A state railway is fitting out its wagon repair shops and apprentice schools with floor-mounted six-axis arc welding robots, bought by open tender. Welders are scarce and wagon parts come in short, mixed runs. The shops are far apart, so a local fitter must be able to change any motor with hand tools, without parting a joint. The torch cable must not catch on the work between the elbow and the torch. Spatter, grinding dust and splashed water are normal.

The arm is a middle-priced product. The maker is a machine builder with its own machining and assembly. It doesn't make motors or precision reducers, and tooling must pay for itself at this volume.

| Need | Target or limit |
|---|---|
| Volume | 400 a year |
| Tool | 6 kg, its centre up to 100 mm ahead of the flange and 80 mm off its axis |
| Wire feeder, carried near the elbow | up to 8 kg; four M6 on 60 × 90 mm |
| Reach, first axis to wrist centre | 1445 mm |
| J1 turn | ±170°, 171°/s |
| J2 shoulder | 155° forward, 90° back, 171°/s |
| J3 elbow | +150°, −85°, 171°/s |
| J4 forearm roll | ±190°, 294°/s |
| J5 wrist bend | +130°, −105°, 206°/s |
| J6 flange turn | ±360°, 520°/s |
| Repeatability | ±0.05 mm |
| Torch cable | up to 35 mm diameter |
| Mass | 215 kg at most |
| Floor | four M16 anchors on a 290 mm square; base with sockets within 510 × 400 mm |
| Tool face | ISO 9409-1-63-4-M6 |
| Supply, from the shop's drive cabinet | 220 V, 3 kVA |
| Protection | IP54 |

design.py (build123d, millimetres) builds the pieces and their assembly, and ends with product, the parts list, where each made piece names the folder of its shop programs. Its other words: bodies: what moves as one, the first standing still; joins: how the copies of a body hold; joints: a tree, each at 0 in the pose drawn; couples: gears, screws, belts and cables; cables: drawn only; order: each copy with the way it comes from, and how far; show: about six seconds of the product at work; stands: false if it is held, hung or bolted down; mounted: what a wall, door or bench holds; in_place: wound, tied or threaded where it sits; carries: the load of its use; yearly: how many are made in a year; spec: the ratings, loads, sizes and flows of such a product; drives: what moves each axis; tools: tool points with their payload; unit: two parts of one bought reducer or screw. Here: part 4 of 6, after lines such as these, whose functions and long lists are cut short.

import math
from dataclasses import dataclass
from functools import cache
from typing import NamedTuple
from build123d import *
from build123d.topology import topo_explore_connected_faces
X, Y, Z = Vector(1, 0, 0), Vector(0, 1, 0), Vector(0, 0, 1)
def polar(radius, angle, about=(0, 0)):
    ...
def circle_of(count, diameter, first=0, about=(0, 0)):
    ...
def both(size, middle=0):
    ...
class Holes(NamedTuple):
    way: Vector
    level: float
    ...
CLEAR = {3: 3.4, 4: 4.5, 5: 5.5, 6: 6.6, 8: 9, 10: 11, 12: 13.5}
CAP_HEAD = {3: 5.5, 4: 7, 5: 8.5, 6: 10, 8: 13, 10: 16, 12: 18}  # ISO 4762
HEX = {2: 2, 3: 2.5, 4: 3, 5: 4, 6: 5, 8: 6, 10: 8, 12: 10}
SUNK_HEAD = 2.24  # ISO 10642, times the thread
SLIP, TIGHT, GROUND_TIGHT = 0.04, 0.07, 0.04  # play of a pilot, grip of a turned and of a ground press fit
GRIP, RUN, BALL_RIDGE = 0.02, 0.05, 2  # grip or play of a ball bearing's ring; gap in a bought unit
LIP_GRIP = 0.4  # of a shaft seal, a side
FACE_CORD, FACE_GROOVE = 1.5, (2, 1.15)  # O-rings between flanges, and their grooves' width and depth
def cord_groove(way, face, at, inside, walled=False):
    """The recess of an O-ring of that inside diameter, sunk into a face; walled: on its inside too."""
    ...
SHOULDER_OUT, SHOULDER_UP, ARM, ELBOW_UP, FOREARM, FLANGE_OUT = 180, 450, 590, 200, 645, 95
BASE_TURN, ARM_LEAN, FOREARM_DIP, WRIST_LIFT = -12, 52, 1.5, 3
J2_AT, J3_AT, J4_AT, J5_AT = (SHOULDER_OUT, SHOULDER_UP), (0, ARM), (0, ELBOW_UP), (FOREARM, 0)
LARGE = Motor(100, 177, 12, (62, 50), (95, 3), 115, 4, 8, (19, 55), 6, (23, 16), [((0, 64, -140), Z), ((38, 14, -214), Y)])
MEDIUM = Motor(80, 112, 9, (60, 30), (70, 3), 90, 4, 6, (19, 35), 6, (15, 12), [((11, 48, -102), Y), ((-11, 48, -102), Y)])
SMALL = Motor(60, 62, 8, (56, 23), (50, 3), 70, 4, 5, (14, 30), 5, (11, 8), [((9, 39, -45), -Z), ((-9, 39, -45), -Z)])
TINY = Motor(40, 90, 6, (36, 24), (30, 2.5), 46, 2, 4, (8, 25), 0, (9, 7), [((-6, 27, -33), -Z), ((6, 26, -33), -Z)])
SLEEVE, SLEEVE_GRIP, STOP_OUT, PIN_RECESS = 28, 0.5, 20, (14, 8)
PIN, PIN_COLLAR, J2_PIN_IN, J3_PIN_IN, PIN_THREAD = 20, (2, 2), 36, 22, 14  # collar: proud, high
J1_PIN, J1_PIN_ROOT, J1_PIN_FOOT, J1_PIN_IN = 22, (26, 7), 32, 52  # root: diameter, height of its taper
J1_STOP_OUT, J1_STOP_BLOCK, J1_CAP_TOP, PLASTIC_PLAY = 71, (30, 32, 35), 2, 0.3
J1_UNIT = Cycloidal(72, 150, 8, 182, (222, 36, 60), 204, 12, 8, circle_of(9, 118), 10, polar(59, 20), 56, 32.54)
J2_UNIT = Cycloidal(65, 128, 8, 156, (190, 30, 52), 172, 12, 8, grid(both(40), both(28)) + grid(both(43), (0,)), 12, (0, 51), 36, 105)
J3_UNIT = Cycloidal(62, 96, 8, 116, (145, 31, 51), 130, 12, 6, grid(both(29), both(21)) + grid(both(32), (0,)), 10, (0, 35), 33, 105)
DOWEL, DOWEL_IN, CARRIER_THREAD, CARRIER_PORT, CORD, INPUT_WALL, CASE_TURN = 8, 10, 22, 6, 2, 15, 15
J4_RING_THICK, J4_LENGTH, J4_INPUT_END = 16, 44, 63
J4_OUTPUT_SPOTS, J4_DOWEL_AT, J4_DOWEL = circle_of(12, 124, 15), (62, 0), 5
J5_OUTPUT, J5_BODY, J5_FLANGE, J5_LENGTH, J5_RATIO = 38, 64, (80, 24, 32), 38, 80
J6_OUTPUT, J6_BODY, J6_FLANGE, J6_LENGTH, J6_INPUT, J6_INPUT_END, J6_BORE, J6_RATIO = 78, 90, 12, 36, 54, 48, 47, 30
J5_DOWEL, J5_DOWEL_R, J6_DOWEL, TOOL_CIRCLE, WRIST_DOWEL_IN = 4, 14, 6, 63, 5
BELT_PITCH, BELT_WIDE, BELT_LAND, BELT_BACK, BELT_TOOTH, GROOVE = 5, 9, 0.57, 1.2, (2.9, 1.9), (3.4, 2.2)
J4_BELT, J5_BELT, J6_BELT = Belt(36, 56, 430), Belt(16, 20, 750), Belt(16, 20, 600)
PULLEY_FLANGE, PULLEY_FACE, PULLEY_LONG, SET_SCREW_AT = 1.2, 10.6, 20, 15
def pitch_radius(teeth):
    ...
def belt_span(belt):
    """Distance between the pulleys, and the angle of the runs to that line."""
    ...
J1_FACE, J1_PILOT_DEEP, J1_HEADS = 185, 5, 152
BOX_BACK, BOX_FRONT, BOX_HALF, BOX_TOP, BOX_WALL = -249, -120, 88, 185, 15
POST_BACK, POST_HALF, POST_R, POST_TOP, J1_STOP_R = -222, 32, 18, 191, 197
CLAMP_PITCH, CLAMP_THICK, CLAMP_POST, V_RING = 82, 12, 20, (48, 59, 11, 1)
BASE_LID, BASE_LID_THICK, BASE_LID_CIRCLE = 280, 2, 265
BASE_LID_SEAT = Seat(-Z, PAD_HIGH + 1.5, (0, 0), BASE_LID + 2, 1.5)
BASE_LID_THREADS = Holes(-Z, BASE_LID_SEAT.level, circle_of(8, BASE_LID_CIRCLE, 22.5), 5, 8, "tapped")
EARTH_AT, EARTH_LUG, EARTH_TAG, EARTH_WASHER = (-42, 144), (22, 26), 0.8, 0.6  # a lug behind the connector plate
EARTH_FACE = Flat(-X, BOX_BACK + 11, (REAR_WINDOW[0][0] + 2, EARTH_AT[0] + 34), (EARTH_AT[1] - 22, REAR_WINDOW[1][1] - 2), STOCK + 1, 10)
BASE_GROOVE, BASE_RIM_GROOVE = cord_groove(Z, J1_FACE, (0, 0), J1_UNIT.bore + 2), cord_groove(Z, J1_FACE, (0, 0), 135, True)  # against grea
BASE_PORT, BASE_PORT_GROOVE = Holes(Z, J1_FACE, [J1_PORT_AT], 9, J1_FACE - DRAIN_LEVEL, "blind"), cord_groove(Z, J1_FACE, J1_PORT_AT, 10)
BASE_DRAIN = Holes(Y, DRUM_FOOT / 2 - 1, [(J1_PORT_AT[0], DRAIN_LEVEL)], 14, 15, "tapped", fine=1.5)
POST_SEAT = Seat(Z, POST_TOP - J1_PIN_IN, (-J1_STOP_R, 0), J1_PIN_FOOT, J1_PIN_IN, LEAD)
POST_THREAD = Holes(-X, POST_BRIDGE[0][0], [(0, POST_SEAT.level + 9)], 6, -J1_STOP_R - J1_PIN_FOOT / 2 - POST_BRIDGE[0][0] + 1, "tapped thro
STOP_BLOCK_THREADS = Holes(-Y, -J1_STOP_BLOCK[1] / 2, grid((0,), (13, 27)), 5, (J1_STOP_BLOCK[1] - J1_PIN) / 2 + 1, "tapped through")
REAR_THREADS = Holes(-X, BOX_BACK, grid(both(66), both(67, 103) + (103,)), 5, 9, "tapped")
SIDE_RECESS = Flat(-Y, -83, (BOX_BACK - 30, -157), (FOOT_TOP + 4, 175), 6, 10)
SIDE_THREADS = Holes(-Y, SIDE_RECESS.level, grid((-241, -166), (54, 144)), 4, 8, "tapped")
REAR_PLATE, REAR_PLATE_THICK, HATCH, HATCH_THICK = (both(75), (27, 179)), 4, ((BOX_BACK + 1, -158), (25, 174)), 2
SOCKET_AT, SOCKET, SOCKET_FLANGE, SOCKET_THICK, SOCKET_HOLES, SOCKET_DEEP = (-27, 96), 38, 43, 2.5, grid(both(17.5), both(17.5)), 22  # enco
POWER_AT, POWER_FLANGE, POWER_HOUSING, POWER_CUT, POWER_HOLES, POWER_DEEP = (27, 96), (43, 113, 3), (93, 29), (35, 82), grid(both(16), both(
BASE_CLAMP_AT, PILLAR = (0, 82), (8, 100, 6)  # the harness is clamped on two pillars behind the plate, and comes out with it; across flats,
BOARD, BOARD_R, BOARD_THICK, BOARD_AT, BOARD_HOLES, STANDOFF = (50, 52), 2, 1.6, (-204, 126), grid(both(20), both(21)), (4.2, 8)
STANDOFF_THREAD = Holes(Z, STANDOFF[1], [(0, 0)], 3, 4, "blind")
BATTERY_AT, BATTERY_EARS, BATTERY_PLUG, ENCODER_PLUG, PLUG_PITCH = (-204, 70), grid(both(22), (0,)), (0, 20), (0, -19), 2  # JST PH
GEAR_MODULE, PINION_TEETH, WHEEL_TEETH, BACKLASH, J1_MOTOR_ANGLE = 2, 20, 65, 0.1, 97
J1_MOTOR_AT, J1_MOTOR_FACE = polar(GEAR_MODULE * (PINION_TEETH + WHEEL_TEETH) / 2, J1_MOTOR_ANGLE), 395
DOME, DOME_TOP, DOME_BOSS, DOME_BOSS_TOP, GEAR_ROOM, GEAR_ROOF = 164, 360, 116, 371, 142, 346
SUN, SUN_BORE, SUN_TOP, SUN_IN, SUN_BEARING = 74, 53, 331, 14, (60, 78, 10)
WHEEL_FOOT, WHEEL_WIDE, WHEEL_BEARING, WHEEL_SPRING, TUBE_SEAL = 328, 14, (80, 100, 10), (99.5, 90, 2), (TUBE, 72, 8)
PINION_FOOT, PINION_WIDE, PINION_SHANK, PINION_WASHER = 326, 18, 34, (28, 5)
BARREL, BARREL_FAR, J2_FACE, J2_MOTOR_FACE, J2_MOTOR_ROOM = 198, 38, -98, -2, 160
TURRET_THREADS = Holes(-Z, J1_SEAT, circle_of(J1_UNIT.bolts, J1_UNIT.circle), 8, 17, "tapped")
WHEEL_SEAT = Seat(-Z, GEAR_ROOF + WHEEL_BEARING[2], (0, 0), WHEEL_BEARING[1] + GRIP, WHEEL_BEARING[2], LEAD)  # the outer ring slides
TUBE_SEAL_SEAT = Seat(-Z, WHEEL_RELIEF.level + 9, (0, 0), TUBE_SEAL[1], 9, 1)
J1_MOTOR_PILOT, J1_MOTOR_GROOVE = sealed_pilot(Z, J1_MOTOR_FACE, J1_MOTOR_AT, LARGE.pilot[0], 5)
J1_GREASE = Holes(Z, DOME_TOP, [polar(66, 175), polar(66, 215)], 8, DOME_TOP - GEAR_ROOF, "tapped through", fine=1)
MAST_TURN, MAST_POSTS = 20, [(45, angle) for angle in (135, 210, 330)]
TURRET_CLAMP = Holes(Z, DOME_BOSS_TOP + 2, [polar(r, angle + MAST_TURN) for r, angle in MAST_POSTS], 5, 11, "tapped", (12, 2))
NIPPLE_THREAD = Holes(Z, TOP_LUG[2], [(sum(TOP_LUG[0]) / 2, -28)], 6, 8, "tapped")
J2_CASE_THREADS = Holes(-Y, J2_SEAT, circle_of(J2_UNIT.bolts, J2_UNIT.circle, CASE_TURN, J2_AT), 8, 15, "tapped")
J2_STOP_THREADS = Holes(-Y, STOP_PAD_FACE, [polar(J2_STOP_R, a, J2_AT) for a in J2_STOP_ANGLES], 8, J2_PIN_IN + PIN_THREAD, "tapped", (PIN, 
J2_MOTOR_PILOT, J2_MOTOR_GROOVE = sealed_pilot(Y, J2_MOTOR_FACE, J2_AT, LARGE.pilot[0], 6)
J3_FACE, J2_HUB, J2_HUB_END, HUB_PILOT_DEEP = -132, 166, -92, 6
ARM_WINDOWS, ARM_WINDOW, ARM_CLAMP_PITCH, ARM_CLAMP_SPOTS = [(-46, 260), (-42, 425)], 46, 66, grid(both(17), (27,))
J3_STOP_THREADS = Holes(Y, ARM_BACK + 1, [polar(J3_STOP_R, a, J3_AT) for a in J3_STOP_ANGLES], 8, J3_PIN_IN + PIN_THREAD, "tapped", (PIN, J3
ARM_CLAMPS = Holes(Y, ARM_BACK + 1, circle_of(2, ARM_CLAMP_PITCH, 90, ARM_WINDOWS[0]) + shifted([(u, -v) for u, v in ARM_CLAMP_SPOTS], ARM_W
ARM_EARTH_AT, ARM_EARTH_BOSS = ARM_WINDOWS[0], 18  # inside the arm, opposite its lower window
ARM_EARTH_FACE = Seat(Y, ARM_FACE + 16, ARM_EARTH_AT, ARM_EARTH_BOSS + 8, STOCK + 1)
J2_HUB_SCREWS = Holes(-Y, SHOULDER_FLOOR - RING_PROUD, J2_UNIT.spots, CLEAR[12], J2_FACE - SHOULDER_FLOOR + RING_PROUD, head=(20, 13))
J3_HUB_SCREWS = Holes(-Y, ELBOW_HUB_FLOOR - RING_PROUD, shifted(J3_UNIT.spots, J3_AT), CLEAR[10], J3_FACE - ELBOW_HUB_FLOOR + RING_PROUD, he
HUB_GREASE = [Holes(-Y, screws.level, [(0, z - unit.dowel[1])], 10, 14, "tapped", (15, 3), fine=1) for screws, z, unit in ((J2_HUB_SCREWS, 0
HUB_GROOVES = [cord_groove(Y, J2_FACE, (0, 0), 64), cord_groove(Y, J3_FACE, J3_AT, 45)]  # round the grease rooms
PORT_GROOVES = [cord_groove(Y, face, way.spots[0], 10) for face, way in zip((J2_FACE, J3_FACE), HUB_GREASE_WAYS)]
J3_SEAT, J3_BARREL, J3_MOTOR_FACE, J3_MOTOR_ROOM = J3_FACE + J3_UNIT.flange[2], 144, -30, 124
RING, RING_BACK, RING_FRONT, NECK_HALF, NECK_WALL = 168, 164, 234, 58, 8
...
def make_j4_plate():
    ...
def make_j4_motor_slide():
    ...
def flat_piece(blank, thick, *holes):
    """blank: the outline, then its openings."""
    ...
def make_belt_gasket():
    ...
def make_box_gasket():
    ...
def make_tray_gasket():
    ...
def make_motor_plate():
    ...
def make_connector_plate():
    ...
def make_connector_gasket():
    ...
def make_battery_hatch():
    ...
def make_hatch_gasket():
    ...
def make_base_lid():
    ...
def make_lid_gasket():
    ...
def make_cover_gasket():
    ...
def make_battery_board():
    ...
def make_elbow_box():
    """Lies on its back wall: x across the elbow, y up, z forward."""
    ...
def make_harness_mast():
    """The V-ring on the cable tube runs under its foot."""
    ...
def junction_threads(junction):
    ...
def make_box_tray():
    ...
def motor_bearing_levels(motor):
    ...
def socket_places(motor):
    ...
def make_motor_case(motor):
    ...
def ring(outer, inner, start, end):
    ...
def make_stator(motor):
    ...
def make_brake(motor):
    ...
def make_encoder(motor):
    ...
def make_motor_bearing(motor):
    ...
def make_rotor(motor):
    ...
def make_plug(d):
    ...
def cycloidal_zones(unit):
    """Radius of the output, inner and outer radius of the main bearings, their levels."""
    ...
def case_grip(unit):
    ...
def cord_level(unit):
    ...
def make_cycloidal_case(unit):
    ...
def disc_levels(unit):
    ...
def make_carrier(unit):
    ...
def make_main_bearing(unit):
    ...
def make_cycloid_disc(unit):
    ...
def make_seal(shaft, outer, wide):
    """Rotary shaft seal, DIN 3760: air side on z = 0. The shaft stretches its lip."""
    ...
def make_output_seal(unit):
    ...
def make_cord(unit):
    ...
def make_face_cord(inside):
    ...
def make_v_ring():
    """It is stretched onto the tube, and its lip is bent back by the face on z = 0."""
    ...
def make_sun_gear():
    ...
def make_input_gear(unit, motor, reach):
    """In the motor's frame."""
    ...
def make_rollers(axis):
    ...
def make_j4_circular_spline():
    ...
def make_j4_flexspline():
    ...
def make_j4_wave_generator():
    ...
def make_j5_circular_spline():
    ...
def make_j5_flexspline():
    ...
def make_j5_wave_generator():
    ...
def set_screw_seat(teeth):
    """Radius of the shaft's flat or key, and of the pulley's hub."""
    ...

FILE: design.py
@cache
def make_pulley(teeth, shaft):
    """That of the J4 motor has no outer flange, and slides into its belt."""
    outer, (_, hub), top = pitch_radius(teeth) - BELT_LAND, set_screw_seat(teeth), PULLEY_FLANGE + PULLEY_FACE
    rim, flanged = outer + PULLEY_RIM, shaft != SMALL.shaft[0]
    nose = [(rim, 0), (rim, PULLEY_FLANGE)] if flanged else [(outer - PULLEY_FLANGE, 0)]
    with BuildPart() as pulley:
        turn([(shaft / 2, 0), *nose, (outer, PULLEY_FLANGE), (outer, top), (rim, top), (rim, top + PULLEY_FLANGE), (hub, top + PULLEY_FLANGE), (hub, PULLEY_LONG), (shaft / 2, PULLEY_LONG)])
        teeth_from = PULLEY_FLANGE * flanged
        extrude(Pos(0, 0, teeth_from) * grooves(teeth), top - teeth_from, Z, mode=Mode.SUBTRACT)
        rod(3, X, 0, hub, (0, SET_SCREW_AT), mode=Mode.SUBTRACT)
        if not flanged:
            keyway(shaft, SMALL.key, (0, PULLEY_LONG))
    return pulley.part


def small_pulley_phase(belt):
    return belt.length / 2 % BELT_PITCH / BELT_PITCH * 360 / belt.small


def make_belt(belt):
    """The small pulley stands at the origin, the large one on +x."""
    (span, slant), small, large = belt_span(belt), pitch_radius(belt.small), pitch_radius(belt.large)
    circles, (wide, deep), wrap, run = [(0, 0, small), (span, 0, large)], BELT_TOOTH, 90 + slant, span * math.cos(math.radians(slant))

    def on_pitch_line(s):
        """Place and outward angle, so far round from the large pulley's far side."""
        if s > belt.length / 2:
            (u, v), angle = on_pitch_line(belt.length - s)
            return (u, -v), -angle
        straight = s - large * math.radians(wrap)
        if straight < 0:
            return polar(large, math.degrees(s / large), (span, 0)), math.degrees(s / large)
        angle = wrap + math.degrees(max(straight - run, 0) / small)
        return polar(small, angle) if straight > run else polar(straight, wrap + 90, polar(large, wrap, (span, 0))), angle

    teeth = [slot(deep + BELT_LAND + wide / 2, wide, polar((deep + BELT_LAND - wide / 2) / 2, angle + 180, at), angle) for at, angle in map(on_pitch_line, range(0, belt.length, BELT_PITCH))]
    with BuildPart() as band:
        extrude(wrapped(circles, BELT_BACK) - wrapped(circles, -BELT_LAND).cut(*teeth), BELT_WIDE, Z)
    return band.part


def make_stop_sleeve():
    return ring(SLEEVE, PIN - SLEEVE_GRIP, 0, STOP_OUT - PIN_COLLAR[1])


def make_j1_stop_sleeve():
    r, foot, top = (J1_PIN - SLEEVE_GRIP) / 2, J1_STOP_BLOCK[2], J1_STOP_OUT + J1_CAP_TOP
    return turned([(r, foot), (SLEEVE / 2, foot), (SLEEVE / 2, top, 1), (0, top), (0, J1_STOP_OUT), (r, J1_STOP_OUT)])


def make_conduit_clamp():
    """One half, DIN 3015-1: its split face lies on z = 0, and the conduit runs along y."""
    long, wide, high = HOSE_CLAMP
    with BuildPart() as half:
        pull(centred((long, wide), 6), Z, 0, high)
        rod(HOSE - CLAMP_GRIP, Y, -wide, wide, mode=Mode.SUBTRACT)
        drill(Holes(Z, high, circle_of(2, HOSE_CLAMP_PITCH), CLEAR[6], high))
    return half.part


def make_nut(d, across, high, collar=0):
    """ISO 4032, or with a collar ISO 7040."""
    with BuildPart() as nut:
        extrude(Face(Wire.make_polygon([polar(across / math.sqrt(3), a) for a in range(0, 360, 60)])), high, Z)
        if collar:
            turn([(0, high), (0.47 * across, high), (0.4 * across, high + collar), (0, high + collar)])
        rod(d, Z, 0, high + collar, mode=Mode.SUBTRACT)
    return nut.part


def make_encoder_socket():
    """The flange's back lies on z = 0, the mouth looks to +z."""
    with BuildPart() as socket:
        pull(oblong(*[both(SOCKET_FLANGE / 2)] * 2, 4), Z, 0, SOCKET_THICK)
        turn([(0, -REAR_PLATE_THICK - SOCKET_DEEP), (SOCKET / 2, -REAR_PLATE_THICK - SOCKET_DEEP), (SOCKET / 2, 14), (SOCKET / 2 - 2, 14), (SOCKET / 2 - 2, 4), (0, 4)])
        for angle in (0, 240):  # keys
            rod(3, Z, 4, 14, polar(SOCKET / 2 - 2.5, angle))
        drill(Holes(Z, SOCKET_THICK, SOCKET_HOLES, CLEAR[3], SOCKET_THICK))
    return socket.part


def make_socket_gasket():
    return flat_piece([oblong(*[both(SOCKET_FLANGE / 2)] * 2, 4), disc(SOCKET), *discs(3, SOCKET_HOLES)], GASKET)


def make_power_socket():
    """The flange's back lies on z = 0, the mouth looks to +z. Its locking levers are on the plug's hood."""
    (wide, _, thick), (long, high), insert = POWER_FLANGE, POWER_HOUSING, [side - 1 for side in POWER_CUT]
    with BuildPart() as socket:
        pull(centred(POWER_FLANGE, 4), Z, 0, thick)
        pull(centred((wide, long), 4), Z, thick, high)
        pull(centred(POWER_CUT, 2), Z, high - 12, high, mode=Mode.SUBTRACT)
        pull(centred(insert, 2), Z, 0, -REAR_PLATE_THICK - POWER_DEEP)
        drill(Holes(Z, thick, POWER_HOLES, CLEAR[4], thick))
    return socket.part


def make_power_gasket():
    return flat_piece([centred(POWER_FLANGE, 4), centred(POWER_CUT, 2), *discs(4, POWER_HOLES)], GASKET)


def make_pillar():
    across, long, stud = PILLAR
    with BuildPart() as pillar:
        extrude(Face(Wire.make_polygon([polar(across / math.sqrt(3), a) for a in range(0, 360, 60)])), long, Z)
        turn(shank(PILLAR_THREAD.d, stud) + [(PILLAR_THREAD.d / 2, 0), (0, 0)])
        drill(PILLAR_THREAD)
    return pillar.part


def make_junction_socket(junction):
    """Its flange lies inside on the tray, on z = 0, and its nose looks down through it."""
    with BuildPart() as socket:
        pull(centred([junction.flange] * 2, 3), Z, 0, JUNCTION_FLANGE)
        rod(junction.d, Z, -JUNCTION_NOSE, JUNCTION_BACK)
        rod(2, Z, -JUNCTION_NOSE, -JUNCTION_GAP, (junction.d / 2 - 1.5, 0), mode=Mode.SUBTRACT)  # keyway
        drill(junction_threads(junction))
    return socket.part


def make_junction_plug(junction):
    (d, long), r = junction.plug, junction.d / 2
    with BuildPart() as plug:
        turn([(r, 0), (d / 2, 0), (d / 2, -long / 2), (d / 2 - 1, -long / 2 - 1), (d / 2 - 1, -long, 2), (0, -long), (0, JUNCTION_GAP - JUNCTION_NOSE), (r, JUNCTION_GAP - JUNCTION_NOSE)])
        rod(2, Z, JUNCTION_GAP - JUNCTION_NOSE, 0, (r - 1.5, 0))  # key
    return plug.part


def make_clinch_nut():
    body, high, shank_d, deep = CLINCH_NUT
    return turned([(2.5, -deep), (shank_d / 2, -deep), (shank_d / 2, 0), (body / 2, 0), (body / 2, high), (2.5, high)])

def make_battery():
    """A closed box with ears, for two AA cells."""
    with BuildPart() as battery:
        pull(oblong(both(16), (0, 16), 7), Y, *both(26))
        pull(slot(52, 8, (0, 0)), Z, 0, BOARD_THICK)
        drill(Holes(Z, BOARD_THICK, BATTERY_EARS, CLEAR[3], BOARD_THICK))
    return battery.part


def make_earth_tag():
    with BuildPart() as tag:
        pull(wrapped([(0, 0, 4.75), (12, 0, 2)]), Z, 0, EARTH_TAG)
        rod(4, X, 9, 17, (0, 2.1))
        rod(5.3, Z, 0, EARTH_TAG, mode=Mode.SUBTRACT)
    return tag.part


def make_standoff():
    # Its hexagonal head is clinched flush into the sheet, which flows into a groove under it
    return turned([(0, 0), (STANDOFF[0] / 2, 0), (STANDOFF[0] / 2, STANDOFF[1]), (0, STANDOFF[1])], STANDOFF_THREAD)


def make_grommet():
    """Its diaphragm lets the lip follow the pipe."""
    hole, lip, way, grip = BOX_GROMMET / 2, BOX_GROMMET / 2 + 3, BOX_GROMMET / 2 - 3, PIPE / 2 - LIP_GRIP
    return turned([(way, -2), (lip, -2), (lip, 0), (hole, 0), (hole, SHEET), (lip, SHEET), (lip, SHEET + 2), (way, SHEET + 2), (grip + 1, SHEET + 2.5), (grip, SHEET + 2), (grip, SHEET), (way, SHEET + 0.5)])


def make_box_plug():
    """The wall's outer face lies on z = 0; the cup's floor lies deep in the hole."""
    hole, deep = BOX_HOLE / 2, BOX_PLUG_DEEP
    return turned([(0, -deep), (hole - 1.5, -deep), (hole - 1, 0.8), (hole + 1, 0.8), (hole + 1, 0), (hole, 0), (hole, -SHEET), (hole + 1.5, -SHEET), (hole, -deep - 1.5), (0, -deep - 1.5)])


def make_cup_plug():
    r = (ACCESS_BORE.d + TIGHT) / 2
    return turned([(0, 0), (r, 0, 2), (r, ACCESS_PLUG_HIGH), (r - 1, ACCESS_PLUG_HIGH), (r - 1, 1, 1), (0, 1)])


def make_key():
    wide, long = SHAFT_KEY
    with BuildPart() as key:
        pull(slot(long, wide, (0, 0), 90), Z, 0, wide)
    return key.part


def socket_headed(section, across, top, deep):
    with BuildPart() as piece:
        turn(section)
        extrude(Face(Wire.make_polygon([(*polar(across / math.sqrt(3), a), top) for a in range(0, 360, 60)])), deep, -Z, mode=Mode.SUBTRACT)
    return piece.part


def shank(d, length):
    return [(0, -length), (0.4 * d, -length), (d / 2, 0.1 * d - length)]


@cache
def make_screw(standard, d, length):
    if standard == "ISO4762":
        head = CAP_HEAD[d] / 2
        return socket_headed(shank(d, length) + [(d / 2, 0), (head, 0), (head, 0.9 * d), (head - 0.1 * d, d), (0, d)], HEX[d], d, 0.55 * d)
    if standard == "ISO7380":
        return socket_headed(shank(d, length) + [(d / 2, 0), (0.95 * d, 0), (0.95 * d, 0.1 * d), (0.75 * d, 0.45 * d, d), (0.42 * d, 0.55 * d), (0, 0.55 * d)], HEX[d - 1], 0.55 * d, 0.35 * d)
    if standard == "ISO10642":
        return socket_headed(shank(d, length) + [(d / 2, -0.62 * d), (SUNK_HEAD * d / 2, 0), (0, 0)], HEX[d - 1], 0, 0.45 * d)
    return socket_headed(shank(d, length) + [(d / 2, 0), (0, 0)], d / 2, 0, min(0.65 * d, 4))  # ISO 4026, DIN 906


def make_collar_plug():
    return socket_headed(shank(10, 8) + [(5, 0), (7, 0), (7, 3), (0, 3)], 5, 3, 5)  # DIN 908


def make_port_plug():
    return socket_headed(shank(14, 12) + [(7, 0), (9.5, 0), (9.5, 3), (0, 3)], 6, 3, 7)  # DIN 908


def make_grease_nipple():
    with BuildPart() as nipple:  # DIN 71412 A
        turn(shank(6, 5.5) + [(3, 0), (3, 3), (2.2, 4), (2.2, 6), (3.3, 7.5, 1), (2, 10.5), (0, 10.5)])
        extrude(Face(Wire.make_polygon([polar(7 / math.sqrt(3), a) for a in range(0, 360, 60)])), 3, Z)
    return nipple.part


def make_dowel(d, length):
    return turned([(0, 0), (0.4 * d, 0), (d / 2, 0.1 * d), (d / 2, length - 0.1 * d), (0.4 * d, length), (0, length)])


def ball_track(size, ridge, gap):
    """The side of a ring that faces the other, from z = 0 up."""
    bore_d, outside, wide = size
    land = (bore_d + 0.316 * (outside - bore_d)) / 2
    track = [(land + gap, wide / 3 - RUN * bool(gap)), (land + ridge + gap, wide / 3 - RUN * bool(gap))] * bool(ridge)
    return [(land + gap, 0), *track, *[(r, wide - z) for r, z in track[::-1]], (land + gap, wide)]


def make_inner_ring(size, ridge=0):
    r, wide, edge = size[0] / 2, size[2], 0.3
    return turned([(r, edge), (r + edge, 0), *ball_track(size, ridge, 0), (r + edge, wide), (r, wide - edge)])


def make_outer_ring(size, ridge=0):
    r, wide, edge = size[1] / 2, size[2], 0.3
    return turned([(r - edge, 0), (r, edge), (r, wide - edge), (r - edge, wide), *ball_track(size, ridge, (size[1] - size[0]) / 40)[::-1]])


# Places

def on(frame, way, level=0, spot=(0, 0), spin=0):
    return frame * plane(way, level, spot).location * Rot(0, 0, spin)


def over(frame, holes, rise=0):
    """Places that stand so far above the mouths of a pattern."""
    return [on(frame, holes.way, holes.level, spot) * Pos(0, 0, rise) for spot in holes.spots]


def sunk(frame, holes):
    return over(frame, holes, -holes.head[1])


def along(frame, levels):
    return [frame * Pos(0, 0, level) for level in levels]


BASE, TURRET = Rot(0, 0, BASE_TURN), Pos()
UPPER = Pos(SHOULDER_OUT, 0, SHOULDER_UP) * Rot(0, -ARM_LEAN, 0)
ELBOW = UPPER * Pos(0, 0, ARM) * Rot(0, ARM_LEAN + FOREARM_DIP, 0)
FORE = ELBOW * Pos(0, 0, ELBOW_UP)
WRIST = FORE * Pos(FOREARM, 0, 0) * Rot(0, -WRIST_LIFT, 0)

J1_CASE, J1_CARRIER = on(TURRET, -Z, J1_FACE), on(BASE, -Z, J1_FACE)
J2_CASE, J2_CARRIER = on(TURRET, -Y, J2_FACE, J2_AT, CASE_TURN), on(UPPER, -Y, J2_FACE)
J3_CASE, J3_CARRIER = on(ELBOW, -Y, J3_FACE, spin=CASE_TURN), on(UPPER, -Y, J3_FACE, J3_AT)
J4_UNIT, J5_UNIT, J6_UNIT = on(FORE, X, J4_FACE), on(FORE, Y, J5_FACE, J5_AT), on(WRIST, X, J6_FACE)
J1_MOTOR, J2_MOTOR = on(TURRET, -Z, J1_MOTOR_FACE, J1_MOTOR_AT, 180), on(TURRET, -Y, J2_MOTOR_FACE, J2_AT, 90)
J3_MOTOR, J4_MOTOR = on(ELBOW, -Y, J3_MOTOR_FACE, spin=-90), on(ELBOW, X, J4_MOTOR_FACE, J4_MOTOR_AT, -90)
J5_MOTOR, J6_MOTOR = on(FORE, -Y, -WRIST_MOTOR_FACE, J5_MOTOR_AT, 90), on(FORE, Y, WRIST_MOTOR_FACE, J6_MOTOR_AT, 90)
LARGE_MOTORS, WRIST_MOTORS = (J1_MOTOR, J2_MOTOR), (J5_MOTOR, J6_MOTOR)

PINION_SPIN = J1_MOTOR_ANGLE + 180 + 180 / PINION_TEETH
WHEEL, PINION = on(TURRET, Z, WHEEL_FOOT, spin=J1_MOTOR_ANGLE), on(TURRET, Z, PINION_FOOT, J1_MOTOR_AT, PINION_SPIN)
J5_SLOPE, J6_SLOPE = [math.degrees(math.atan2(-z, FOREARM - x)) for x, z in (J5_MOTOR_AT, J6_MOTOR_AT)]
J4_RUN = on(ELBOW, X, J4_BELT_FROM, J4_MOTOR_AT, 90)
J5_RUN, J6_RUN = on(FORE, -Y, -PULLEY_FROM, J5_MOTOR_AT, J5_SLOPE), on(FORE, Y, PULLEY_FROM, J6_MOTOR_AT, -J6_SLOPE)
BELT_RISE = Pos(0, 0, PULLEY_FLANGE + (PULLEY_FACE - BELT_WIDE) / 2)
WRIST_DRIVERS = [run * Rot(0, 0, small_pulley_phase(belt)) for run, belt in ((J5_RUN, J5_BELT), (J6_RUN, J6_BELT))]
J4_SHAFT = J4_RUN * Rot(0, 0, small_pulley_phase(J4_BELT))
J4_DRIVER = on(J4_SHAFT, -Z, 2 * PULLEY_FLANGE + PULLEY_FACE)
WRIST_PULLEYS = [run * Pos(belt_span(belt)[0], 0, 0) for run, belt in ((J5_RUN, J5_BELT), (J6_RUN, J6_BELT))]
J4_PULLEY, J4_PLATE = on(FORE, X, J4_PULLEY_FOOT, spin=90), on(ELBOW, X, J4_PLATE_BACK)
BEVEL_SHAFT, CROSS, NOSE_AXIS = on(FORE, Y, 0, J5_AT, -J6_SLOPE), on(WRIST, Y), on(WRIST, X)
RING_SPIN = (180 + (J6_SLOPE - WRIST_LIFT) * BEVEL_TEETH[0]) / BEVEL_TEETH[1]
PANEL, HATCH_PLACE, BOX_PLACE = on(BASE, X, BOX_BACK - GASKET_FITTED - REAR_PLATE_THICK), on(BASE, -Y, SIDE_RECESS.level - GASKET_FITTED), on(ELBOW, X, BOX_XS[0])
STANDOFF_END, (SOCKET_BACK, POWER_BACK) = HATCH_THICK - STANDOFF[1], [BOX_BACK - 2 * GASKET_FITTED + deep for deep in (SOCKET_DEEP, POWER_DEEP)]
BOARD_PLACE = on(HATCH_PLACE, -Z, STANDOFF_END, BOARD_AT)
BASE_CLAMP_PLACE = on(PANEL, Z, REAR_PLATE_THICK + PILLAR[1], BASE_CLAMP_AT, -90)
TRAY, LEAD_DRUM, LEAD_GUIDE = on(ELBOW, Z, BOX_ZS[0], (J4_PLATE_BACK, 0), 90), on(FORE, X), on(ELBOW, X, 0, J4_AT)
JUNCTION_PLACES = [on(TRAY, Z, TRAY_THICK, junction.at) for junction in JUNCTIONS]
LEAD_SEATS = [LEAD_GUIDE * lead_seat(*GUIDE_CLAMP), LEAD_DRUM * lead_seat(*DRUM_CLAMP)]
EARTH_PLACES = [on(BASE, -X, EARTH_FACE.level, EARTH_AT, 90), on(UPPER, Y, ARM_EARTH_FACE.level, ARM_EARTH_AT, 90), on(TRAY, Z, TRAY_THICK, TRAY_EARTH_AT, 165)]
MAST = on(TURRET, Z, DOME_BOSS_TOP + CLAMP_POST, spin=MAST_TURN)
HOSE_CLAMP_PLACE = on(MAST, -Y, MAST_EDGE + MAST_THICK + HOSE_CLAMP[2], HOSE_CLAMP_AT, HOSE_LEAN)
J1_CLAMPS = [BASE_CLAMP_PLACE, on(MAST, Z, MAST_THICK)]
HOSE_JAWS, ARM_CLAMP = [on(UPPER, Y, ARM_CLAMPS.level, ARM_WINDOWS[0], spin) for spin in (0, 180)], on(UPPER, Y, ARM_CLAMPS.level, ARM_WINDOWS[1])
ELBOW_CLAMP = on(ELBOW, -Z, CLAMP_THICK / 2, ELBOW_CLAMP_AT, -90)
TRUNK_JAWS, MOTOR_JAWS = [place * Pos(0, ROWS[0], 0) for place in (*J1_CLAMPS, ARM_CLAMP)] + [ELBOW_CLAMP], [place * Pos(0, ROWS[1], 0) for place in J1_CLAMPS]
BELT_PORT_PLACE, PORT_RING = over(ELBOW, BELT_PORT)[0], 1.5
COVER_SEAT = RIM + GASKET_FITTED
WHEEL_BEARING_PLACE = WHEEL * Pos(0, 0, WHEEL_HIGH - WHEEL_BEARING[2])
SUN_BEARING_PLACE = J1_CASE * Pos(0, 0, SUN_IN - J1_UNIT.length - SUN_BEARING[2])
J1_STOP, J2_STOPS, J3_STOPS = on(BASE, Z, POST_TOP, POST_SEAT.at), over(TURRET, J2_STOP_THREADS), over(UPPER, J3_STOP_THREADS)
HUB_PORTS = [sunk(UPPER, holes)[0] for holes in HUB_GREASE]
FACE_CORDS = {  # frame, recesses
    "J1 carrier O-ring": (BASE, [BASE_GROOVE]), "J1 rim O-ring": (BASE, [BASE_RIM_GROOVE]), "J1 port O-ring": (BASE, [BASE_PORT_GROOVE]),
    "Large motor O-ring": (TURRET, [J1_MOTOR_GROOVE, J2_MOTOR_GROOVE]), "J2 hub O-ring": (UPPER, HUB_GROOVES[:1]), "J3 hub O-ring": (UPPER, HUB_GROOVES[1:]),
    "Grease port O-ring": (UPPER, PORT_GROOVES), "J3 motor O-ring": (ELBOW, [J3_MOTOR_GROOVE]), "Trunnion O-ring": (WRIST, [BEVEL_GROOVE]), "J6 case O-ring": (WRIST, [NOSE_GROOVE]),
    "Tool flange O-ring": (WRIST, [cord_groove(X, J6_FACE - TOOL_SPIGOT[1], (0, 0), TOOL_CORD)]),
}


def cord_size(name):
    return FACE_CORDS[name][1][0].d - 2 * FACE_GROOVE[0]


def face_cords(name):
    frame, grooves = FACE_CORDS[name]
    return [on(frame, g.way, g.level, g.at) * Pos(0, 0, g.depth / 2) * make_face_cord(cord_size(name)) for g in grooves]


def across(jaws, level, way=-Y, us=JAW_SCREWS):
    """Places on the axes of the jaws' cross screws."""
    return [on(jaw, way, level, (u, CLAMP_THICK / 2)) for jaw in jaws for u in us]


def insert_places():
    """Each is flush with a split face."""
    return across(MOTOR_JAWS + TRUNK_JAWS[2:], 0) + across(HOSE_JAWS, 0, us=HOSE_JAW_SCREWS[1:])


def motor_heads(place, motor):
    return [on(place, -Z, -motor.flange, at) for at in circle_of(motor.bolts, motor.circle, 45)]


def input_head(place, motor):
    return place * Pos(0, 0, motor.shaft[1] + 1 + INPUT_WALL)


def set_screw_place(pulley, teeth):
    return on(pulley, X, set_screw_seat(teeth)[0] + 5, (0, SET_SCREW_AT))


# Cap screws are class 12.9. Every screw but the earths' is set with thread locker, which also seals the holes that run through;
# the J5 reducer's flange, the fork cap, the J4 motor's slide and the guide pipe are bedded in liquid sealant. Neither is drawn
# In and on the A356-T6 castings they are tightened as class 8.8 (M4 2.8, M5 6, M6 10 N m), which keeps the heads' seats at 220 MPa or less.
SCREWS = {  # standard, thread, length, places
    "Panel screw": ("ISO7380", 5, 12, over(BASE, REAR_THREADS, GASKET_FITTED + REAR_PLATE_THICK)),
    "Lid screw": ("ISO7380", 5, 8, over(BASE, BASE_LID_THREADS, GASKET_FITTED + BASE_LID_THICK)),
    "Socket screw": ("ISO7380", 3, 8, [on(PANEL, -Z, -GASKET_FITTED - SOCKET_THICK, at) for at in SOCKET_THREADS.spots]),
    "Power socket screw": ("ISO7380", 4, 8, [on(PANEL, -Z, -GASKET_FITTED - POWER_FLANGE[2], at) for at in POWER_THREADS.spots]),
    "Earth screw": ("ISO7380", 5, 10, [place * Pos(0, 0, EARTH_TAG + EARTH_WASHER) for place in EARTH_PLACES]),
    "Hatch screw": ("ISO7380", 4, 10, over(BASE, SIDE_THREADS, GASKET_FITTED + HATCH_THICK)),
    "Board screw": ("ISO7380", 3, 5, [on(HATCH_PLACE, -Z, STANDOFF_END - BOARD_THICK, at) for at in STANDOFF_HOLES.spots]),
    "J1 stop screw": ("ISO4026", 6, 20, [on(BASE, -X, -J1_STOP_R - (J1_PIN_FOOT - SLIP) / 2 - 20, POST_THREAD.spots[0])]),
    "Stop block screw": ("ISO4026", 5, 5, over(J1_STOP, STOP_BLOCK_THREADS)),
    "J1 output screw": ("ISO4762", 10, 50, [on(BASE, -Z, J1_HEADS, at) for at in J1_UNIT.spots]),
    "J1 case screw": ("ISO4762", 8, 30, over(TURRET, TURRET_THREADS, case_grip(J1_UNIT))),
    "Wheel screw": ("ISO4762", 5, 20, sunk(WHEEL, WHEEL_SCREWS)),
    "Shaft screw": ("ISO4762", 6, 30, [on(PINION, -Z, -PINION_WASHER[1]), input_head(J2_MOTOR, LARGE), input_head(J3_MOTOR, MEDIUM)]),
    "Large motor screw": ("ISO4762", 8, 25, motor_heads(J1_MOTOR, LARGE) + motor_heads(J2_MOTOR, LARGE)),
    "Clamp screw": ("ISO4762", 5, 20, over(PANEL, PILLAR_THREADS, PILLAR[1] + CLAMP_THICK) + over(UPPER, ARM_CLAMPS, CLAMP_THICK) + over(ELBOW, ELBOW_CLAMP_THREADS, ELBOW_CLAMP_FOOT) + over(MAST, MAST_THREADS, CLAMP_THICK)),
    "J1 jaw screw": ("ISO4762", 4, 30, across(TRUNK_JAWS[:2], -JAW_SHOULDER)),
    "Jaw screw": ("ISO4762", 4, 16, across(TRUNK_JAWS[2:], -JAW_SHOULDER) + across(HOSE_JAWS, JAW_SHOULDER, Y, HOSE_JAW_SCREWS[:1])),
    "Conduit clamp screw": ("ISO4762", 6, 55, over(MAST, MAST_SCREWS)),
    "Clamp post screw": ("ISO4762", 5, 30, over(MAST, MAST_HOLES)),
    "J2 case screw": ("ISO4762", 8, 25, over(TURRET, J2_CASE_THREADS, case_grip(J2_UNIT))),
    "J2 hub screw": ("ISO4762", 12, 50, sunk(UPPER, J2_HUB_SCREWS)),
    "Stop screw": ("ISO4762", 8, 60, over(TURRET, J2_STOP_THREADS, STOP_OUT - PIN_RECESS[1])),
    "J3 stop screw": ("ISO4762", 8, 45, over(UPPER, J3_STOP_THREADS, STOP_OUT - PIN_RECESS[1])),
    "J3 hub screw": ("ISO4762", 10, 45, sunk(UPPER, J3_HUB_SCREWS)),
    "J3 case screw": ("ISO4762", 6, 25, over(ELBOW, J3_CASE_THREADS, case_grip(J3_UNIT))),
    "J3 motor screw": ("ISO4762", 6, 20, motor_heads(J3_MOTOR, MEDIUM)),
    "J4 body screw": ("ISO4762", 4, 20, over(ELBOW, J4_BODY_SCREWS)),
    "J4 output screw": ("ISO4762", 5, 25, over(FORE, ROOT_THREADS, J4_RING_THICK)),
    "J4 pulley screw": ("ISO4762", 3, 12, sunk(J4_PULLEY, J4_PULLEY_SCREWS)),
    "J4 plate screw": ("ISO10642", 5, 20, over(ELBOW, RING_THREADS, J4_PLATE_THICK)),
    "J4 motor screw": ("ISO4762", 5, 12, motor_heads(J4_MOTOR, SMALL)),

    "J4 slide screw": ("ISO4762", 5, 16, over(J4_PLATE, J4_PLATE_SLIDE, J4_SLIDE_THICK + 1)),
    "Tray screw": ("ISO10642", 3, 10, over(TRAY, TRAY_HOLES)),
    "Junction screw": ("ISO7380", 3, 6, [at for place, junction in zip(JUNCTION_PLACES, JUNCTIONS) for at in over(place, junction_threads(junction), TRAY_THICK)]),
    "Shelf screw": ("ISO4762", 6, 45, [on(ELBOW, -X, seat.level, seat.at) for seat in SHELF_HEADS]),
    "Pipe screw": ("ISO4026", 5, 8, over(on(FORE, X), PIPE_SPOT, 7)),
    "Lead drum screw": ("ISO4026", 5, 20, over(LEAD_DRUM, LEAD_DRUM_SPOT, 19)),
    "Lead guide screw": ("ISO4762", 4, 12, over(J4_PLATE, J4_PLATE_GUIDES, LEAD_EAR[1])),
    "Lead clamp screw": ("ISO7380", 4, 16, [seat * Pos(0, 0, LEAD_CLAMP[1]) for seat in LEAD_SEATS]),
    "Box screw": ("ISO7380", 4, 8, [at for holes in J4_PLATE_EDGES for at in over(J4_PLATE, holes, SHEET)]),
    "Wrist motor screw": ("ISO4762", 4, 10, motor_heads(J5_MOTOR, TINY) + motor_heads(J6_MOTOR, TINY)),
    "Motor plate screw": ("ISO4762", 4, 12, [at for holes in MOTOR_THREADS for at in over(FORE, holes, MOTOR_PLATE_THICK + 0.8)]),
    "Set screw": ("ISO4026", 3, 5, [set_screw_place(J4_DRIVER, J4_BELT.small)] + [set_screw_place(at, J5_BELT.small) for at in WRIST_DRIVERS + WRIST_PULLEYS]),
    "J5 flange screw": ("ISO4762", 4, 16, over(FORE, J5_THREADS, J5_FLANGE[2] - J5_FLANGE[1])),
    "J5 output screw": ("ISO4762", 5, 16, [on(WRIST, Y, seat.level, seat.at) for seat in J5_HEADS]),
    "Trunnion screw": ("ISO4762", 4, 12, over(WRIST, TRUNNION_THREADS, TRUNNION_THICK)),
    "Fork cap screw": ("ISO4762", 3, 12, over(FORE, CAP_THREADS, CAP_THICK)),
    "Bevel screw": ("ISO4762", 5, 12, over(BEVEL_SHAFT, SHAFT_END_THREAD, 0.5 + BEVEL_WASHER[1])),
    "J6 flange screw": ("ISO4762", 4, 16, over(WRIST, NOSE_THREADS, J6_FLANGE - 6)),
    "Tool flange screw": ("ISO4762", 4, 16, sunk(NOSE_AXIS, TOOL_SCREWS)),
    "Cover screw": ("ISO10642", 4, 16, [at for side in (-1, 1) for at in over(FORE, rim_threads(side), GASKET_FITTED + COVER_FLANGE)]),
    "Grease plug": ("DIN906", 8, 8, over(TURRET, J1_GREASE) + over(ELBOW, J3_GREASE) + [over(WRIST, port, -0.5)[0] for port in NOSE_GREASE]),
    "Drain plug": ("DIN906", 14, 10, over(BASE, BASE_DRAIN, -2)),
}


def screws(name):
    standard, d, length, places = SCREWS[name]
    return [place * make_screw(standard, d, length) for place in places]


if __name__ == "__main__":
    assembly = Compound(children=[
        BASE * make_base(),  # Base-1
        on(BASE, -Z, BASE_LID_SEAT.level - GASKET_FITTED) * make_base_lid(),  # Base lid-1
        on(BASE, -Z, BASE_LID_SEAT.level) * make_lid_gasket(),  # Lid gasket-1
        on(BASE, X, BOX_BACK - GASKET) * make_connector_gasket(),  # Connector gasket-1
        on(BASE, -Y, SIDE_RECESS.level) * make_hatch_gasket(),  # Hatch gasket-1
        PANEL * make_connector_plate(),  # Connector plate-1
        on(PANEL, -Z, 0, SOCKET_AT) * make_socket_gasket(),  # Socket gasket-1
        on(PANEL, -Z, 0, POWER_AT) * make_power_gasket(),  # Power socket gasket-1
        on(PANEL, -Z, -GASKET_FITTED, SOCKET_AT) * make_encoder_socket(),  # Encoder socket-1
        on(PANEL, -Z, -GASKET_FITTED, POWER_AT) * make_power_socket(),  # Power socket-1
        *[place * make_pillar() for place in over(PANEL, PILLAR_THREADS)],  # Clamp pillar
        *[place * make_earth_tag() for place in EARTH_PLACES],  # Earth tag
        *[place * ring(10, 5.3, EARTH_TAG, EARTH_TAG + EARTH_WASHER) for place in EARTH_PLACES],  # Earth washer
        HATCH_PLACE * make_battery_hatch(),  # Battery hatch-1
        *[on(HATCH_PLACE, -Z, HATCH_THICK, at) * make_standoff() for at in STANDOFF_HOLES.spots],  # Standoff
        BOARD_PLACE * make_battery_board(),  # Battery board-1
        on(HATCH_PLACE, -Z, STANDOFF_END, BATTERY_AT) * make_battery(),  # Battery box-1
        BASE * make_cable_tube(),  # Cable tube-1
        *[place * make_j1_cable_clamp() for place in J1_CLAMPS],  # J1 cable clamp
        *[place * make_trunk_jaw() for place in TRUNK_JAWS],  # Trunk jaw
        *[place * make_motor_jaw() for place in MOTOR_JAWS],  # Motor jaw
        *[place * ring(INSERT[0], 4, -INSERT[1], 0) for place in insert_places()],  # Insert
        MAST * make_v_ring(),  # Cable tube V-ring-1
        J1_STOP * make_j1_stop_pin(),  # J1 stop pin-1
        J1_STOP * make_j1_stop_block(),  # J1 stop block-1
        J1_STOP * make_j1_stop_sleeve(),  # J1 stop sleeve-1

        TURRET * make_turret(),  # Turret-1
        J1_CASE * make_cycloidal_case(J1_UNIT),  # J1 reducer case-1
        J1_CARRIER * make_carrier(J1_UNIT),  # J1 reducer carrier-1
        *[place * make_main_bearing(J1_UNIT) for place in along(J1_CASE, [z for z, _ in cycloidal_zones(J1_UNIT)[3:]])],  # J1 main bearing
        *[place * make_cycloid_disc(J1_UNIT) for place in along(J1_CARRIER, [z for z, _ in disc_levels(J1_UNIT)])],  # J1 cycloid disc
        on(J1_CASE, -Z, -J1_UNIT.nose) * make_output_seal(J1_UNIT),  # J1 output seal-1
        on(J1_CASE, Z, cord_level(J1_UNIT)) * make_cord(J1_UNIT),  # J1 case O-ring-1
        J1_CASE * Rot(0, 0, -J1_MOTOR_ANGLE) * make_sun_gear(),  # J1 centre gear-1
        SUN_BEARING_PLACE * make_inner_ring(SUN_BEARING, BALL_RIDGE),  # J1 gear bearing inner ring-1
        SUN_BEARING_PLACE * make_outer_ring(SUN_BEARING, BALL_RIDGE),  # J1 gear bearing outer ring-1
        WHEEL * make_j1_wheel(),  # J1 wheel-1
        PINION * make_j1_pinion(),  # J1 pinion-1
        on(PINION, -Z) * make_pinion_washer(),  # Pinion washer-1
        WHEEL_BEARING_PLACE * make_inner_ring(WHEEL_BEARING, BALL_RIDGE),  # Wheel bearing inner ring-1
        WHEEL_BEARING_PLACE * make_outer_ring(WHEEL_BEARING, BALL_RIDGE),  # Wheel bearing outer ring-1
        on(TURRET, -Z, WHEEL_SEAT.level) * ring(*WHEEL_SPRING[:2], 0, WHEEL_SPRING[2]),  # Wheel wave washer-1
        on(TURRET, -Z, TUBE_SEAL_SEAT.level) * make_seal(*TUBE_SEAL),  # Cable tube seal-1
        *[place * ring(10, 5.3, 0, CLAMP_POST) for place in sunk(TURRET, TURRET_CLAMP)],  # Clamp post
        MAST * make_harness_mast(),  # Harness mast-1
        *[HOSE_CLAMP_PLACE * Rot(0, flip, 0) * make_conduit_clamp() for flip in (0, 180)],  # Conduit clamp
        *[on(HOSE_CLAMP_PLACE, -Z, -HOSE_CLAMP[2], at) * make_nut(6, 10, 5.2, 1.8) for at in circle_of(2, HOSE_CLAMP_PITCH)],  # Conduit clamp nut
        *[place * make_motor_case(LARGE) for place in LARGE_MOTORS],  # Large motor case
        *[place * make_stator(LARGE) for place in LARGE_MOTORS],  # Large motor stator
        *[place * make_rotor(LARGE) for place in (on(TURRET, -Z, J1_MOTOR_FACE, J1_MOTOR_AT, -PINION_SPIN), J2_MOTOR)],  # Large motor rotor
        *[place * make_motor_bearing(LARGE) for motor in LARGE_MOTORS for place in along(motor, motor_bearing_levels(LARGE))],  # Large motor bearing
        *[place * make_brake(LARGE) for place in LARGE_MOTORS],  # Large motor brake
        *[place * make_encoder(LARGE) for place in LARGE_MOTORS],  # Large motor encoder
        *[motor * socket_places(LARGE)[0] * make_plug(LARGE.plugs[0]) for motor in LARGE_MOTORS],  # Large motor power plug
        *[motor * socket_places(LARGE)[1] * make_plug(LARGE.plugs[1]) for motor in LARGE_MOTORS],  # Large motor plug
        J2_CASE * make_cycloidal_case(J2_UNIT),  # J2 reducer case-1
        J2_CARRIER * make_carrier(J2_UNIT),  # J2 reducer carrier-1
        *[place * make_main_bearing(J2_UNIT) for place in along(J2_CASE, [z for z, _ in cycloidal_zones(J2_UNIT)[3:]])],  # J2 main bearing
        *[place * make_cycloid_disc(J2_UNIT) for place in along(J2_CARRIER, [z for z, _ in disc_levels(J2_UNIT)])],  # J2 cycloid disc
        on(J2_CASE, -Z, -J2_UNIT.nose) * make_output_seal(J2_UNIT),  # J2 output seal-1
        on(J2_CASE, Z, cord_level(J2_UNIT)) * make_cord(J2_UNIT),  # J2 case O-ring-1
        J2_MOTOR * make_input_gear(J2_UNIT, LARGE, J2_MOTOR_FACE - J2_FACE),  # J2 input gear-1
        over(TURRET, NIPPLE_THREAD)[0] * make_grease_nipple(),  # Grease nipple-1
        *[place * make_stop_pin() for place in J2_STOPS],  # Stop pin
        *[place * make_j3_stop_pin() for place in J3_STOPS],  # J3 stop pin
        *[place * make_stop_sleeve() for place in J2_STOPS + J3_STOPS],  # Stop sleeve
        *[on(place, Z, -DOWEL_IN, unit.dowel) * make_dowel(DOWEL, 2 * DOWEL_IN) for place, unit in ((J1_CARRIER, J1_UNIT), (J2_CARRIER, J2_UNIT), (J3_CARRIER, J3_UNIT))],  # Dowel

        UPPER * make_upper_arm(),  # Upper arm-1
        *[place * ring(14, 10.2, 0, 1) for place in HUB_PORTS],  # Hub plug ring
        *[place * Pos(0, 0, 1) * make_collar_plug() for place in HUB_PORTS],  # Hub plug
        *[place * make_conduit_jaw() for place in HOSE_JAWS],  # Conduit jaw
        ARM_CLAMP * make_arm_cable_clamp(),  # Arm cable clamp-1

        ELBOW * make_elbow_housing(),  # Elbow housing-1
        ELBOW_CLAMP * make_elbow_cable_clamp(),  # Elbow cable clamp-1
        J3_CASE * make_cycloidal_case(J3_UNIT),  # J3 reducer case-1
        J3_CARRIER * make_carrier(J3_UNIT),  # J3 reducer carrier-1
        *[place * make_main_bearing(J3_UNIT) for place in along(J3_CASE, [z for z, _ in cycloidal_zones(J3_UNIT)[3:]])],  # J3 main bearing
        *[place * make_cycloid_disc(J3_UNIT) for place in along(J3_CARRIER, [z for z, _ in disc_levels(J3_UNIT)])],  # J3 cycloid disc
        on(J3_CASE, -Z, -J3_UNIT.nose) * make_output_seal(J3_UNIT),  # J3 output seal-1
        on(J3_CASE, Z, cord_level(J3_UNIT)) * make_cord(J3_UNIT),  # J3 case O-ring-1
        J3_MOTOR * make_input_gear(J3_UNIT, MEDIUM, J3_MOTOR_FACE - J3_FACE),  # J3 input gear-1
        J3_MOTOR * make_motor_case(MEDIUM),  # J3 motor case-1
        J3_MOTOR * make_stator(MEDIUM),  # J3 motor stator-1
        J3_MOTOR * make_rotor(MEDIUM),  # J3 motor rotor-1
        *[place * make_motor_bearing(MEDIUM) for place in along(J3_MOTOR, motor_bearing_levels(MEDIUM))],  # J3 motor bearing
        J3_MOTOR * make_brake(MEDIUM),  # J3 motor brake-1
        J3_MOTOR * make_encoder(MEDIUM),  # J3 motor encoder-1
        J3_MOTOR * socket_places(MEDIUM)[0] * make_plug(MEDIUM.plugs[0]),  # J3 motor power plug-1
        J3_MOTOR * socket_places(MEDIUM)[1] * make_plug(MEDIUM.plugs[1]),  # J3 motor plug-1
        J4_UNIT * make_j4_circular_spline(),  # J4 circular spline-1
        J4_UNIT * make_j4_flexspline(),  # J4 flexspline-1
        J4_UNIT * Rot(0, 0, 90) * make_j4_wave_generator(),  # J4 wave generator-1
        J4_UNIT * make_rollers("J4"),  # J4 crossed rollers-1
        on(J4_UNIT, Z, -7, J4_DOWEL_AT) * make_dowel(J4_DOWEL, 14),  # J4 dowel-1
        J4_PULLEY * make_j4_pulley(),  # J4 pulley-1
        J4_RUN * BELT_RISE * make_belt(J4_BELT),  # J4 belt-1
        J4_DRIVER * make_pulley(J4_BELT.small, SMALL.shaft[0]),  # J4 motor pulley-1
        J4_PLATE * make_j4_plate(),  # J4 motor plate-1
        on(ELBOW, X, J4_MOTOR_FACE, J4_MOTOR_AT) * make_j4_motor_slide(),  # J4 motor slide-1
        *[place * ring(10, 5.3, 0, 1) for place in over(J4_PLATE, J4_PLATE_SLIDE, J4_SLIDE_THICK)],  # J4 plate washer
        BELT_PORT_PLACE * ring(18, 14.2, 0, PORT_RING),  # Belt port ring-1
        BELT_PORT_PLACE * Pos(0, 0, PORT_RING) * make_port_plug(),  # Belt port plug-1
        J4_MOTOR * make_motor_case(SMALL),  # J4 motor case-1
        J4_MOTOR * make_stator(SMALL),  # J4 motor stator-1
        J4_SHAFT * Pos(0, 0, J4_MOTOR_FACE - J4_BELT_FROM) * make_rotor(SMALL),  # J4 motor rotor-1
        *[place * make_motor_bearing(SMALL) for place in along(J4_MOTOR, motor_bearing_levels(SMALL))],  # J4 motor bearing
        J4_MOTOR * make_brake(SMALL),  # J4 motor brake-1
        J4_MOTOR * make_encoder(SMALL),  # J4 motor encoder-1
        J4_MOTOR * socket_places(SMALL)[0] * make_plug(SMALL.plugs[0]),  # J4 motor power plug-1
        J4_MOTOR * socket_places(SMALL)[1] * make_plug(SMALL.plugs[1]),  # J4 motor plug-1
        on(ELBOW, X, RING_BACK + FOAM_FITTED - FOAM) * make_belt_gasket(),  # J4 belt gasket-1
        on(ELBOW, X, J4_PLATE_BACK - FOAM) * make_box_gasket(),  # Box gasket-1
        TRAY * make_box_tray(),  # Box tray-1
        on(TRAY, Z, TRAY_THICK) * make_tray_gasket(),  # Tray gasket-1
        JUNCTION_PLACES[0] * make_junction_socket(POWER_JUNCTION),  # Wrist power socket-1
        JUNCTION_PLACES[1] * make_junction_socket(ENCODER_JUNCTION),  # Wrist encoder socket-1
        on(JUNCTION_PLACES[0], Z, -JUNCTION_GAP) * make_junction_plug(POWER_JUNCTION),  # Wrist power plug-1
        on(JUNCTION_PLACES[1], Z, -JUNCTION_GAP) * make_junction_plug(ENCODER_JUNCTION),  # Wrist encoder plug-1
        LEAD_GUIDE * make_near_lead_guide(),  # Near lead guide-1
        LEAD_GUIDE * make_far_lead_guide(),  # Far lead guide-1
        *[seat * make_lead_clamp() for seat in LEAD_SEATS],  # Lead clamp
        *[on(seat, -Z, -LEAD_SEAT - RUN, spin=90) * make_nut(4, 7, 3.2) for seat in LEAD_SEATS],  # Lead clamp nut
        BOX_PLACE * make_elbow_box(),  # Elbow box-1
        ELBOW * make_feeder_shelf(),  # Feeder shelf-1

        on(BOX_PLACE, Z, 0, J4_AT) * make_grommet(),  # Pipe grommet-1
        on(ELBOW, -Y, -BOX_SIDE, BOX_HOLE_AT) * make_box_plug(),  # Box plug-1
        on(TRAY, -Z, 0, TRAY_EARTH_AT) * make_clinch_nut(),  # Earth nut-1

        FORE * make_forearm(),  # Forearm-1
        on(FORE, X) * make_guide_pipe(),  # Guide pipe-1
        LEAD_DRUM * make_lead_drum(),  # Lead drum-1
        *[on(FORE, -Y, y, at) * make_motor_plate() for y, at in ((-WRIST_MOTOR_FACE, J5_MOTOR_AT), (WRIST_MOTOR_FACE + MOTOR_PLATE_THICK, J6_MOTOR_AT))],  # Wrist motor plate
        *[place * ring(9, 4.3, 0, 0.8) for holes in MOTOR_THREADS for place in over(FORE, holes, MOTOR_PLATE_THICK)],  # Motor plate washer
        *[place * make_motor_case(TINY) for place in WRIST_MOTORS],  # Wrist motor case
        *[place * make_stator(TINY) for place in WRIST_MOTORS],  # Wrist motor stator
        *[place * Pos(0, 0, WRIST_MOTOR_FACE - PULLEY_FROM) * make_rotor(TINY) for place in WRIST_DRIVERS],  # Wrist motor rotor
        *[place * make_motor_bearing(TINY) for motor in WRIST_MOTORS for place in along(motor, motor_bearing_levels(TINY))],  # Wrist motor bearing
        *[place * make_brake(TINY) for place in WRIST_MOTORS],  # Wrist motor brake
        *[place * make_encoder(TINY) for place in WRIST_MOTORS],  # Wrist motor encoder
        *[motor * socket_places(TINY)[0] * make_plug(TINY.plugs[0]) for motor in WRIST_MOTORS],  # Wrist motor power plug
        *[motor * socket_places(TINY)[1] * make_plug(TINY.plugs[1]) for motor in WRIST_MOTORS],  # Wrist motor plug
        *[place * make_pulley(J5_BELT.small, TINY.shaft[0]) for place in WRIST_DRIVERS],  # Wrist motor pulley
        *[place * make_pulley(J5_BELT.large, SHAFT_END) for place in WRIST_PULLEYS],  # Wrist pulley
        J5_RUN * BELT_RISE * make_belt(J5_BELT),  # J5 belt-1
        J6_RUN * BELT_RISE * make_belt(J6_BELT),  # J6 belt-1
        *[on(FORE, -Y, y) * make_cover_gasket() for y in (-RIM, RIM + GASKET)],  # Cover gasket
        FORE * Pos(0, -COVER_SEAT, 0) * make_near_cover(),  # J5 belt cover-1
        FORE * Pos(0, COVER_SEAT, 0) * make_far_cover(),  # J6 belt cover-1
        J5_UNIT * make_j5_circular_spline(),  # J5 circular spline-1
        on(WRIST, Y, J5_FACE) * make_j5_flexspline(),  # J5 flexspline-1
        on(WRIST, Y, J5_FACE - WRIST_DOWEL_IN, WRIST_DOWEL.spots[0]) * make_dowel(J5_DOWEL, 2 * WRIST_DOWEL_IN),  # J5 dowel-1
        J5_UNIT * Rot(0, 0, -J5_SLOPE) * make_j5_wave_generator(),  # J5 wave generator-1
